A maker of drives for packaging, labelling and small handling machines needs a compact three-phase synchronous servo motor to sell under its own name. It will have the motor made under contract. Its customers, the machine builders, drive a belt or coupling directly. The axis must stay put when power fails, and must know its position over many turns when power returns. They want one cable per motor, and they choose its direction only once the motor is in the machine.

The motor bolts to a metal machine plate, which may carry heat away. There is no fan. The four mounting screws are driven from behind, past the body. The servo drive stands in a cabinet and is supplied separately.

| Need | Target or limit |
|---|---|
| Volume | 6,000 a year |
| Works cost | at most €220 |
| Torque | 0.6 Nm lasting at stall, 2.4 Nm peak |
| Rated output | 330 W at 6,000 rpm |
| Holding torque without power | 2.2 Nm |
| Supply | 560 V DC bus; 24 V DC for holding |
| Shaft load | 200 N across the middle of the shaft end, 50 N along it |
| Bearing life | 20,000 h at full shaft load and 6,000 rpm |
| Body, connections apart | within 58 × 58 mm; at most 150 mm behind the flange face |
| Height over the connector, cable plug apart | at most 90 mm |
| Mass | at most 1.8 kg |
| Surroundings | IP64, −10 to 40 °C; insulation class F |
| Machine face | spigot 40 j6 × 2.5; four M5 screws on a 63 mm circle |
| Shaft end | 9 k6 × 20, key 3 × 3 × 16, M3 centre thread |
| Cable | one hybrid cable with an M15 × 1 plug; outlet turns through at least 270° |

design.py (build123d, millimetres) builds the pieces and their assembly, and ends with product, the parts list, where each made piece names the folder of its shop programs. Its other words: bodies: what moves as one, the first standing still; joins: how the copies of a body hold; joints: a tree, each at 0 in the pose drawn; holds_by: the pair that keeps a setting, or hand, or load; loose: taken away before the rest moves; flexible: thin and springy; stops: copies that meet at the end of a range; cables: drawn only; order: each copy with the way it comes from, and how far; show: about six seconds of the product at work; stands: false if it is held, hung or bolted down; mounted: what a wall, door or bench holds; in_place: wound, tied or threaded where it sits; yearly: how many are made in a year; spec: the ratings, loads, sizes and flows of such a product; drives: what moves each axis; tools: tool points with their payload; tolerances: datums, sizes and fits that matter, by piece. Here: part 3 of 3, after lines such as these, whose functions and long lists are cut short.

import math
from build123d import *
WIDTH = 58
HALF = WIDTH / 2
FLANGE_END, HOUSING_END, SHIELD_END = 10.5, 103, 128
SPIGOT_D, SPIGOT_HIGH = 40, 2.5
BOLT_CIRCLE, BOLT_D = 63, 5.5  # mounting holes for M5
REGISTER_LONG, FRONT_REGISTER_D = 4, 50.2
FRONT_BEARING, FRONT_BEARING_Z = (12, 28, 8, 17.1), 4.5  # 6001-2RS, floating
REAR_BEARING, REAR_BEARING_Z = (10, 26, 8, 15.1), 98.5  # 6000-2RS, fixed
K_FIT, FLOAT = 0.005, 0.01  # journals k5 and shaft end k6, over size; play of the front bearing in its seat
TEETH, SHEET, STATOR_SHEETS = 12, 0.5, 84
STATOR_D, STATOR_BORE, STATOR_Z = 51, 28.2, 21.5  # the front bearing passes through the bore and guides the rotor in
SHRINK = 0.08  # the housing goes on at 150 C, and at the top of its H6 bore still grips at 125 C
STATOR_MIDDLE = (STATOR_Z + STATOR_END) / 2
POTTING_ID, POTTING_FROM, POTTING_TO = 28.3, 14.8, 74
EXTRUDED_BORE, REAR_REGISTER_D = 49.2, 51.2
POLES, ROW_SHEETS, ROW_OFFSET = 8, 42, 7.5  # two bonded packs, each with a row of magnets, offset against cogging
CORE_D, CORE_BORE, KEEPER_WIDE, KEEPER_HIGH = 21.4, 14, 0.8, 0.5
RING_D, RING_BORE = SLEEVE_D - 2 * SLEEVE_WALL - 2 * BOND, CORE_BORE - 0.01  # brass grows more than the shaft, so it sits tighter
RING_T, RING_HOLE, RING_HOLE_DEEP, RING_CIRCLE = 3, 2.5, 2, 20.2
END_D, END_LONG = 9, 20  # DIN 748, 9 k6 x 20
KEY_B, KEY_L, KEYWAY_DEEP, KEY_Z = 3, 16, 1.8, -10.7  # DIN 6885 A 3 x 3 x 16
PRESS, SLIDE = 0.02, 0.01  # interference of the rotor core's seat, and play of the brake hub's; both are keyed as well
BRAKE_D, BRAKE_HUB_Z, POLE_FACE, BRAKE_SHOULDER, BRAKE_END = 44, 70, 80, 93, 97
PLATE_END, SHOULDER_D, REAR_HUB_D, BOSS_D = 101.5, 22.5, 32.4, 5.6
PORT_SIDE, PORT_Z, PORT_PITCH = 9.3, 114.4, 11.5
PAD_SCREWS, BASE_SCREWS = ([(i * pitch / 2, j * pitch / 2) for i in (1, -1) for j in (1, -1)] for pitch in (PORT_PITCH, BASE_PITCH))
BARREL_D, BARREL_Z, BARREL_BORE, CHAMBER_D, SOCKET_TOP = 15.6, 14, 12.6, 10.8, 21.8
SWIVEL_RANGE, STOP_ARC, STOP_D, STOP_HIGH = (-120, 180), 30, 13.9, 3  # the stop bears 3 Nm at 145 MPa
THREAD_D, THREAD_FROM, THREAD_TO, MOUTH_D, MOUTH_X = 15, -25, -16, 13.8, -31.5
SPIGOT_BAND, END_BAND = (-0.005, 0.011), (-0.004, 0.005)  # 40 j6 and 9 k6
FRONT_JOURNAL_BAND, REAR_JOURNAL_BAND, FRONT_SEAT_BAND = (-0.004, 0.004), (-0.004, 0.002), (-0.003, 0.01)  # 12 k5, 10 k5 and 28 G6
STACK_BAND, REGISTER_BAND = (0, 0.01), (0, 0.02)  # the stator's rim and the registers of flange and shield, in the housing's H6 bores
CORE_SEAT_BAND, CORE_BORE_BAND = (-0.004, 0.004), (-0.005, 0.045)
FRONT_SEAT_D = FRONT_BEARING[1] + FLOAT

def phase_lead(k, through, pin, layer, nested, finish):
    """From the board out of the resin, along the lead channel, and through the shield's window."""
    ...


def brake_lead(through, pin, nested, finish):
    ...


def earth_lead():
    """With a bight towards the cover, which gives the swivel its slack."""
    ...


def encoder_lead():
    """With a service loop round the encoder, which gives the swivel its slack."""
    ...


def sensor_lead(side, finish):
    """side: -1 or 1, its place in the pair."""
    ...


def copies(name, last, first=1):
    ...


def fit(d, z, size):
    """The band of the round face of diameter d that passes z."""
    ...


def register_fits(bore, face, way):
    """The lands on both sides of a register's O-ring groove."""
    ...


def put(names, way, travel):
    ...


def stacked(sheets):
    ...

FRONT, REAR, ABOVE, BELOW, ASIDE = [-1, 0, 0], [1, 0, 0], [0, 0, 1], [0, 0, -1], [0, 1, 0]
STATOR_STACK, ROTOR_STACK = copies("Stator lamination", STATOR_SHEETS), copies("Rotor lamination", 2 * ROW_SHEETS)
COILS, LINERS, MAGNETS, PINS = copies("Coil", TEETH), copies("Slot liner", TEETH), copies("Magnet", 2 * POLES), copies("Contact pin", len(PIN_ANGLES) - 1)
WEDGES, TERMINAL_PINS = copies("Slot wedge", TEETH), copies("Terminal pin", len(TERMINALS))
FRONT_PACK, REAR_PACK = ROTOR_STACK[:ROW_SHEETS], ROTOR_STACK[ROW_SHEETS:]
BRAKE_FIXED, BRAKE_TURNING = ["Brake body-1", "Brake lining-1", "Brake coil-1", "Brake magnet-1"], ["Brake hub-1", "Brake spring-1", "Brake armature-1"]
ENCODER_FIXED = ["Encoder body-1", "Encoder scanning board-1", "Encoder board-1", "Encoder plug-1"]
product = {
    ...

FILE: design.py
    "tolerances": {
        "Housing": {"features": [fit(FRONT_REGISTER_D, POTTING_FROM, "H6"), fit(STATOR_D, STATOR_MIDDLE, "H6"), fit(REAR_REGISTER_D, BRAKE_END, "H6")]},
        "Front flange": {"features": [fit(SPIGOT_D, -SPIGOT_HIGH / 2, SPIGOT_BAND), fit(FRONT_SEAT_D, FRONT_BEARING_Z, FRONT_SEAT_BAND), *register_fits(FRONT_REGISTER_D, FLANGE_END, 1)]},
        "Rear shield": {"features": [fit(REAR_BEARING[1], PLATE_END, "H6"), *register_fits(REAR_REGISTER_D, HOUSING_END, -1)]},
        "Shaft": {"features": [fit(END_D + K_FIT, KEY_Z, END_BAND), fit(FRONT_BEARING[0] + K_FIT, FRONT_BEARING_Z, FRONT_JOURNAL_BAND),
                               fit(CORE_BORE + PRESS, STATOR_MIDDLE, CORE_SEAT_BAND), fit(REAR_BEARING[0] + K_FIT, PLATE_END, REAR_JOURNAL_BAND)]},
        "Stator lamination": {"features": [fit(STATOR_D + SHRINK, SHEET / 2, STACK_BAND)]},
        "Rotor lamination": {"features": [fit(CORE_BORE, SHEET / 2, CORE_BORE_BAND)]},
        "Balancing ring": {"features": [fit(RING_BORE, RING_T / 2, "H6")]},
    },
    "joints": [
        {"name": "shaft", "type": "hinge", "on": "frame", "moves": "rotor", "at": [0, 0, HALF], "axis": REAR},
        {"name": "swivel", "type": "hinge", "on": "frame", "moves": "elbow", "at": [PORT_Z, -PORT_SIDE, WIDTH], "axis": ABOVE, "range": list(SWIVEL_RANGE), "holds_by": ["Swivel seal-1", "Socket elbow-1"]},
        {"name": "cap", "type": "slide", "on": "elbow", "moves": "cap", "at": [PORT_Z + THREAD_TO, -PORT_SIDE, WIDTH + BARREL_Z], "axis": FRONT, "range": [0, 30], "loose": True},
        {"name": "sleeve", "type": "slide", "on": "rotor", "moves": "sleeve", "at": [0, 0, HALF], "axis": FRONT, "range": [0, 35], "loose": True},
    ],
    "stops": [{"joint": "swivel", "at": end, "between": ["Socket elbow-1", "Socket base-1"]} for end in SWIVEL_RANGE],
    # Direct drive, 0.73 Nm/A; the brake holds 2.2 Nm. Rated is the lasting torque at stall, which falls to 0.52 Nm at 6,000 rpm
    "drives": [{"joint": "shaft", "by": [COILS[0], MAGNETS[0]], "rated": 0.6, "peak": 2.4, "speed": 6000 * 6, "brake": True}],
    "tools": [{"on": "Shaft-1", "at": [-END_LONG / 2, 0, HALF], "payload_kg": 20}],
    # All rails come from the servo drive in its cabinet, through the one socket; it holds the fuses and the current limit, and its stop circuit takes the torque off and drops the brake rail.
    # Motor: three phases from the drive's 560 V DC bus, 0.82 A at stall and 3.7 A peak (up to a tenth more with hot magnets); pins 1 to 3, 0.25 mm2 PTFE leads to the connection board, which joins the coils in star.
    # Brake: 24 V DC, 0.42 A, from the drive's brake output; pins 5 (+) and 6 (0 V) to its coil. Without current it holds.
    # Earth: pin 4 to the ring terminal on the rear shield, and by its spring to the socket's shell.
    # Encoder: 12 V, 0.1 A, with data and clock pairs, from the drive's encoder input; signal insert, shielded six-core lead, keyed plug.
    # Thermistor: two leads with reinforced insulation, apart from the phases, to the encoder's plug; the encoder reports its value.
    # Phase, brake and earth leads end in their crimp contacts, which pass window and neck and click into the keyed insert; they are released from it to open the motor.
    "cables": [
        phase_lead(0, 104, 0, 0, False, "black rubber"), phase_lead(1, 112, 1, 0, True, "brown rubber"), phase_lead(2, 120, 2, 1, False, "blue rubber"),
        brake_lead(132, 4, True, "red rubber"), brake_lead(126, 5, False, "white rubber"),
        earth_lead(), encoder_lead(), sensor_lead(-1, "yellow rubber"), sensor_lead(1, "yellow rubber"),
    ],
    # Between these steps the leads are laid, the rotor is magnetised and balanced, the brake's gap is set, and the encoder's angle is stored
    "order": [
        {"put": ["Housing-1"]},
        {"group": "stator", "steps": [
            *stacked(STATOR_STACK), put("End insulator-1", FRONT, 10), put("Terminal insulator-1", REAR, 10), put(TERMINAL_PINS, REAR, 10), put(LINERS, REAR, 55),
            {"put": COILS, "in_place": "wound"}, put(WEDGES, FRONT, 60), put("Thermistor-1", REAR, 10), put("Connection board-1", REAR, 10)]},
        put("@stator", REAR, 95), put("Insulating tube-1", REAR, 40), {"put": ["Front potting-1", "Rear potting-1"], "in_place": "poured"}, put("Lead channel-1", REAR, 35),
        {"group": "flange", "steps": [{"put": ["Front flange-1"]}, put("Front O-ring-1", REAR, 10), put("Spring shim-1", REAR, 15), put("Wave spring-1", REAR, 15)]},
        put("@flange", FRONT, 20), put(copies("Front screw", 4), FRONT, 20),
        {"group": "shield", "steps": [{"put": ["Rear shield-1"]}, put("Rear O-ring-1", FRONT, 10)]},
        {"group": "front pack", "steps": stacked(FRONT_PACK)}, {"group": "rear pack", "steps": stacked(REAR_PACK)},
        {"group": "rotor", "steps": [
            {"put": ["Shaft-1"]}, put("Balancing ring-2", FRONT, 95), put("@rear pack", FRONT, 90), put(MAGNETS[POLES:], FRONT, 90), put("@front pack", FRONT, 70), put(MAGNETS[:POLES], FRONT, 70),
            put("Balancing ring-1", FRONT, 45), put("Rotor sleeve-1", FRONT, 95), put(["Front bearing inner-1", "Front bearing outer-1"], FRONT, 35),
            put("Brake key-1", ABOVE, 15), put(BRAKE_TURNING + BRAKE_FIXED, REAR, 50), put("@shield", REAR, 25),
            put(["Rear bearing inner-1", "Rear bearing outer-1"], REAR, 35), put("Circlip-1", REAR, 25), put("Bearing retainer-1", REAR, 25), put(copies("Brake screw", 3), REAR, 40),
            put("Hub screw-1", ABOVE, 25), put("Hub screw-2", ASIDE, 25)]},
        put("@rotor", REAR, 130), put(copies("Rear screw", 4), REAR, 35),
        put(ENCODER_FIXED + ["Encoder rotor-1"], REAR, 20), put(copies("Encoder screw", 3), REAR, 25), put("Central screw-1", REAR, 25),
        put("Lead bush-1", ABOVE, 15), put(copies("Port O-ring", 2), ABOVE, 10),
        put(["Socket base-1", "Swivel seal-1", "Swivel clip-1", "Socket elbow-1", "Plug damper ring-1"], ABOVE, 15),
        *[{"put": [screw], "path": [[0, 0, 4.2], [0, math.copysign(10, y), 0]]} for screw, (x, y) in zip(copies("Port screw", 4), BASE_SCREWS)],  # tightened with the elbow turned 45 degrees each way
        # The leads are drawn out of the mouth, their contacts go into the insert, and the slack is laid back through the hatch
        {"group": "insert", "steps": [{"put": ["Contact carrier-1"]}, put(PINS + ["Earth pin-1"], REAR, 20), put("Earth spring-1", REAR, 10), put("Signal insert-1", REAR, 20)]},
        put("@insert", FRONT, 25), put(["Socket lid-1", "Lid seal-1"], ABOVE, 10), put("Lid screw-1", ABOVE, 10),
        put("Earth terminal-1", REAR, 20), put("Earth screw-1", REAR, 25),
        put("Blank plate-1", ABOVE, 25), put(copies("Port screw", 8, 5), ABOVE, 25),
        {"group": "cover", "steps": [{"put": ["Encoder cover-1"]}, put("Cover O-ring-1", FRONT, 10)]},
        put("@cover", REAR, 15), put(copies("Cover screw", 4), REAR, 15),
        put("Key-1", BELOW, 10), put("Shaft sleeve-1", FRONT, 25), put("Socket cap-1", FRONT, 20),
    ],
    "show": [
        {"move": {"sleeve": 35, "cap": 30}, "seconds": 1},
        {"move": {"swivel": 180}, "seconds": 1.2},
        {"move": {"shaft": 1080}, "seconds": 2, "steady": True},
        {"move": {"shaft": 900}, "seconds": 0.8},
        {"move": {"shaft": 0}, "seconds": 1.5},
    ],
    "stands": False, "mounted": ["Front flange-1"],
    "spec": {
        "grams": 1600,
        "size": [None, WIDTH, None], "volts": 560, "watts": 330, "ip": 64,
        "mates": [["Front flange-1", f"PCD {BOLT_CIRCLE}"]],
        "loads": [{"on": "Shaft-1", "newtons": 200, "way": BELOW, "at": [-END_LONG / 2, 0, HALF]}, {"on": "Shaft-1", "newtons": 50, "way": REAR, "at": [-END_LONG, 0, HALF]}, {"joint": "shaft", "newton_metres": 2.4}],
    },
}
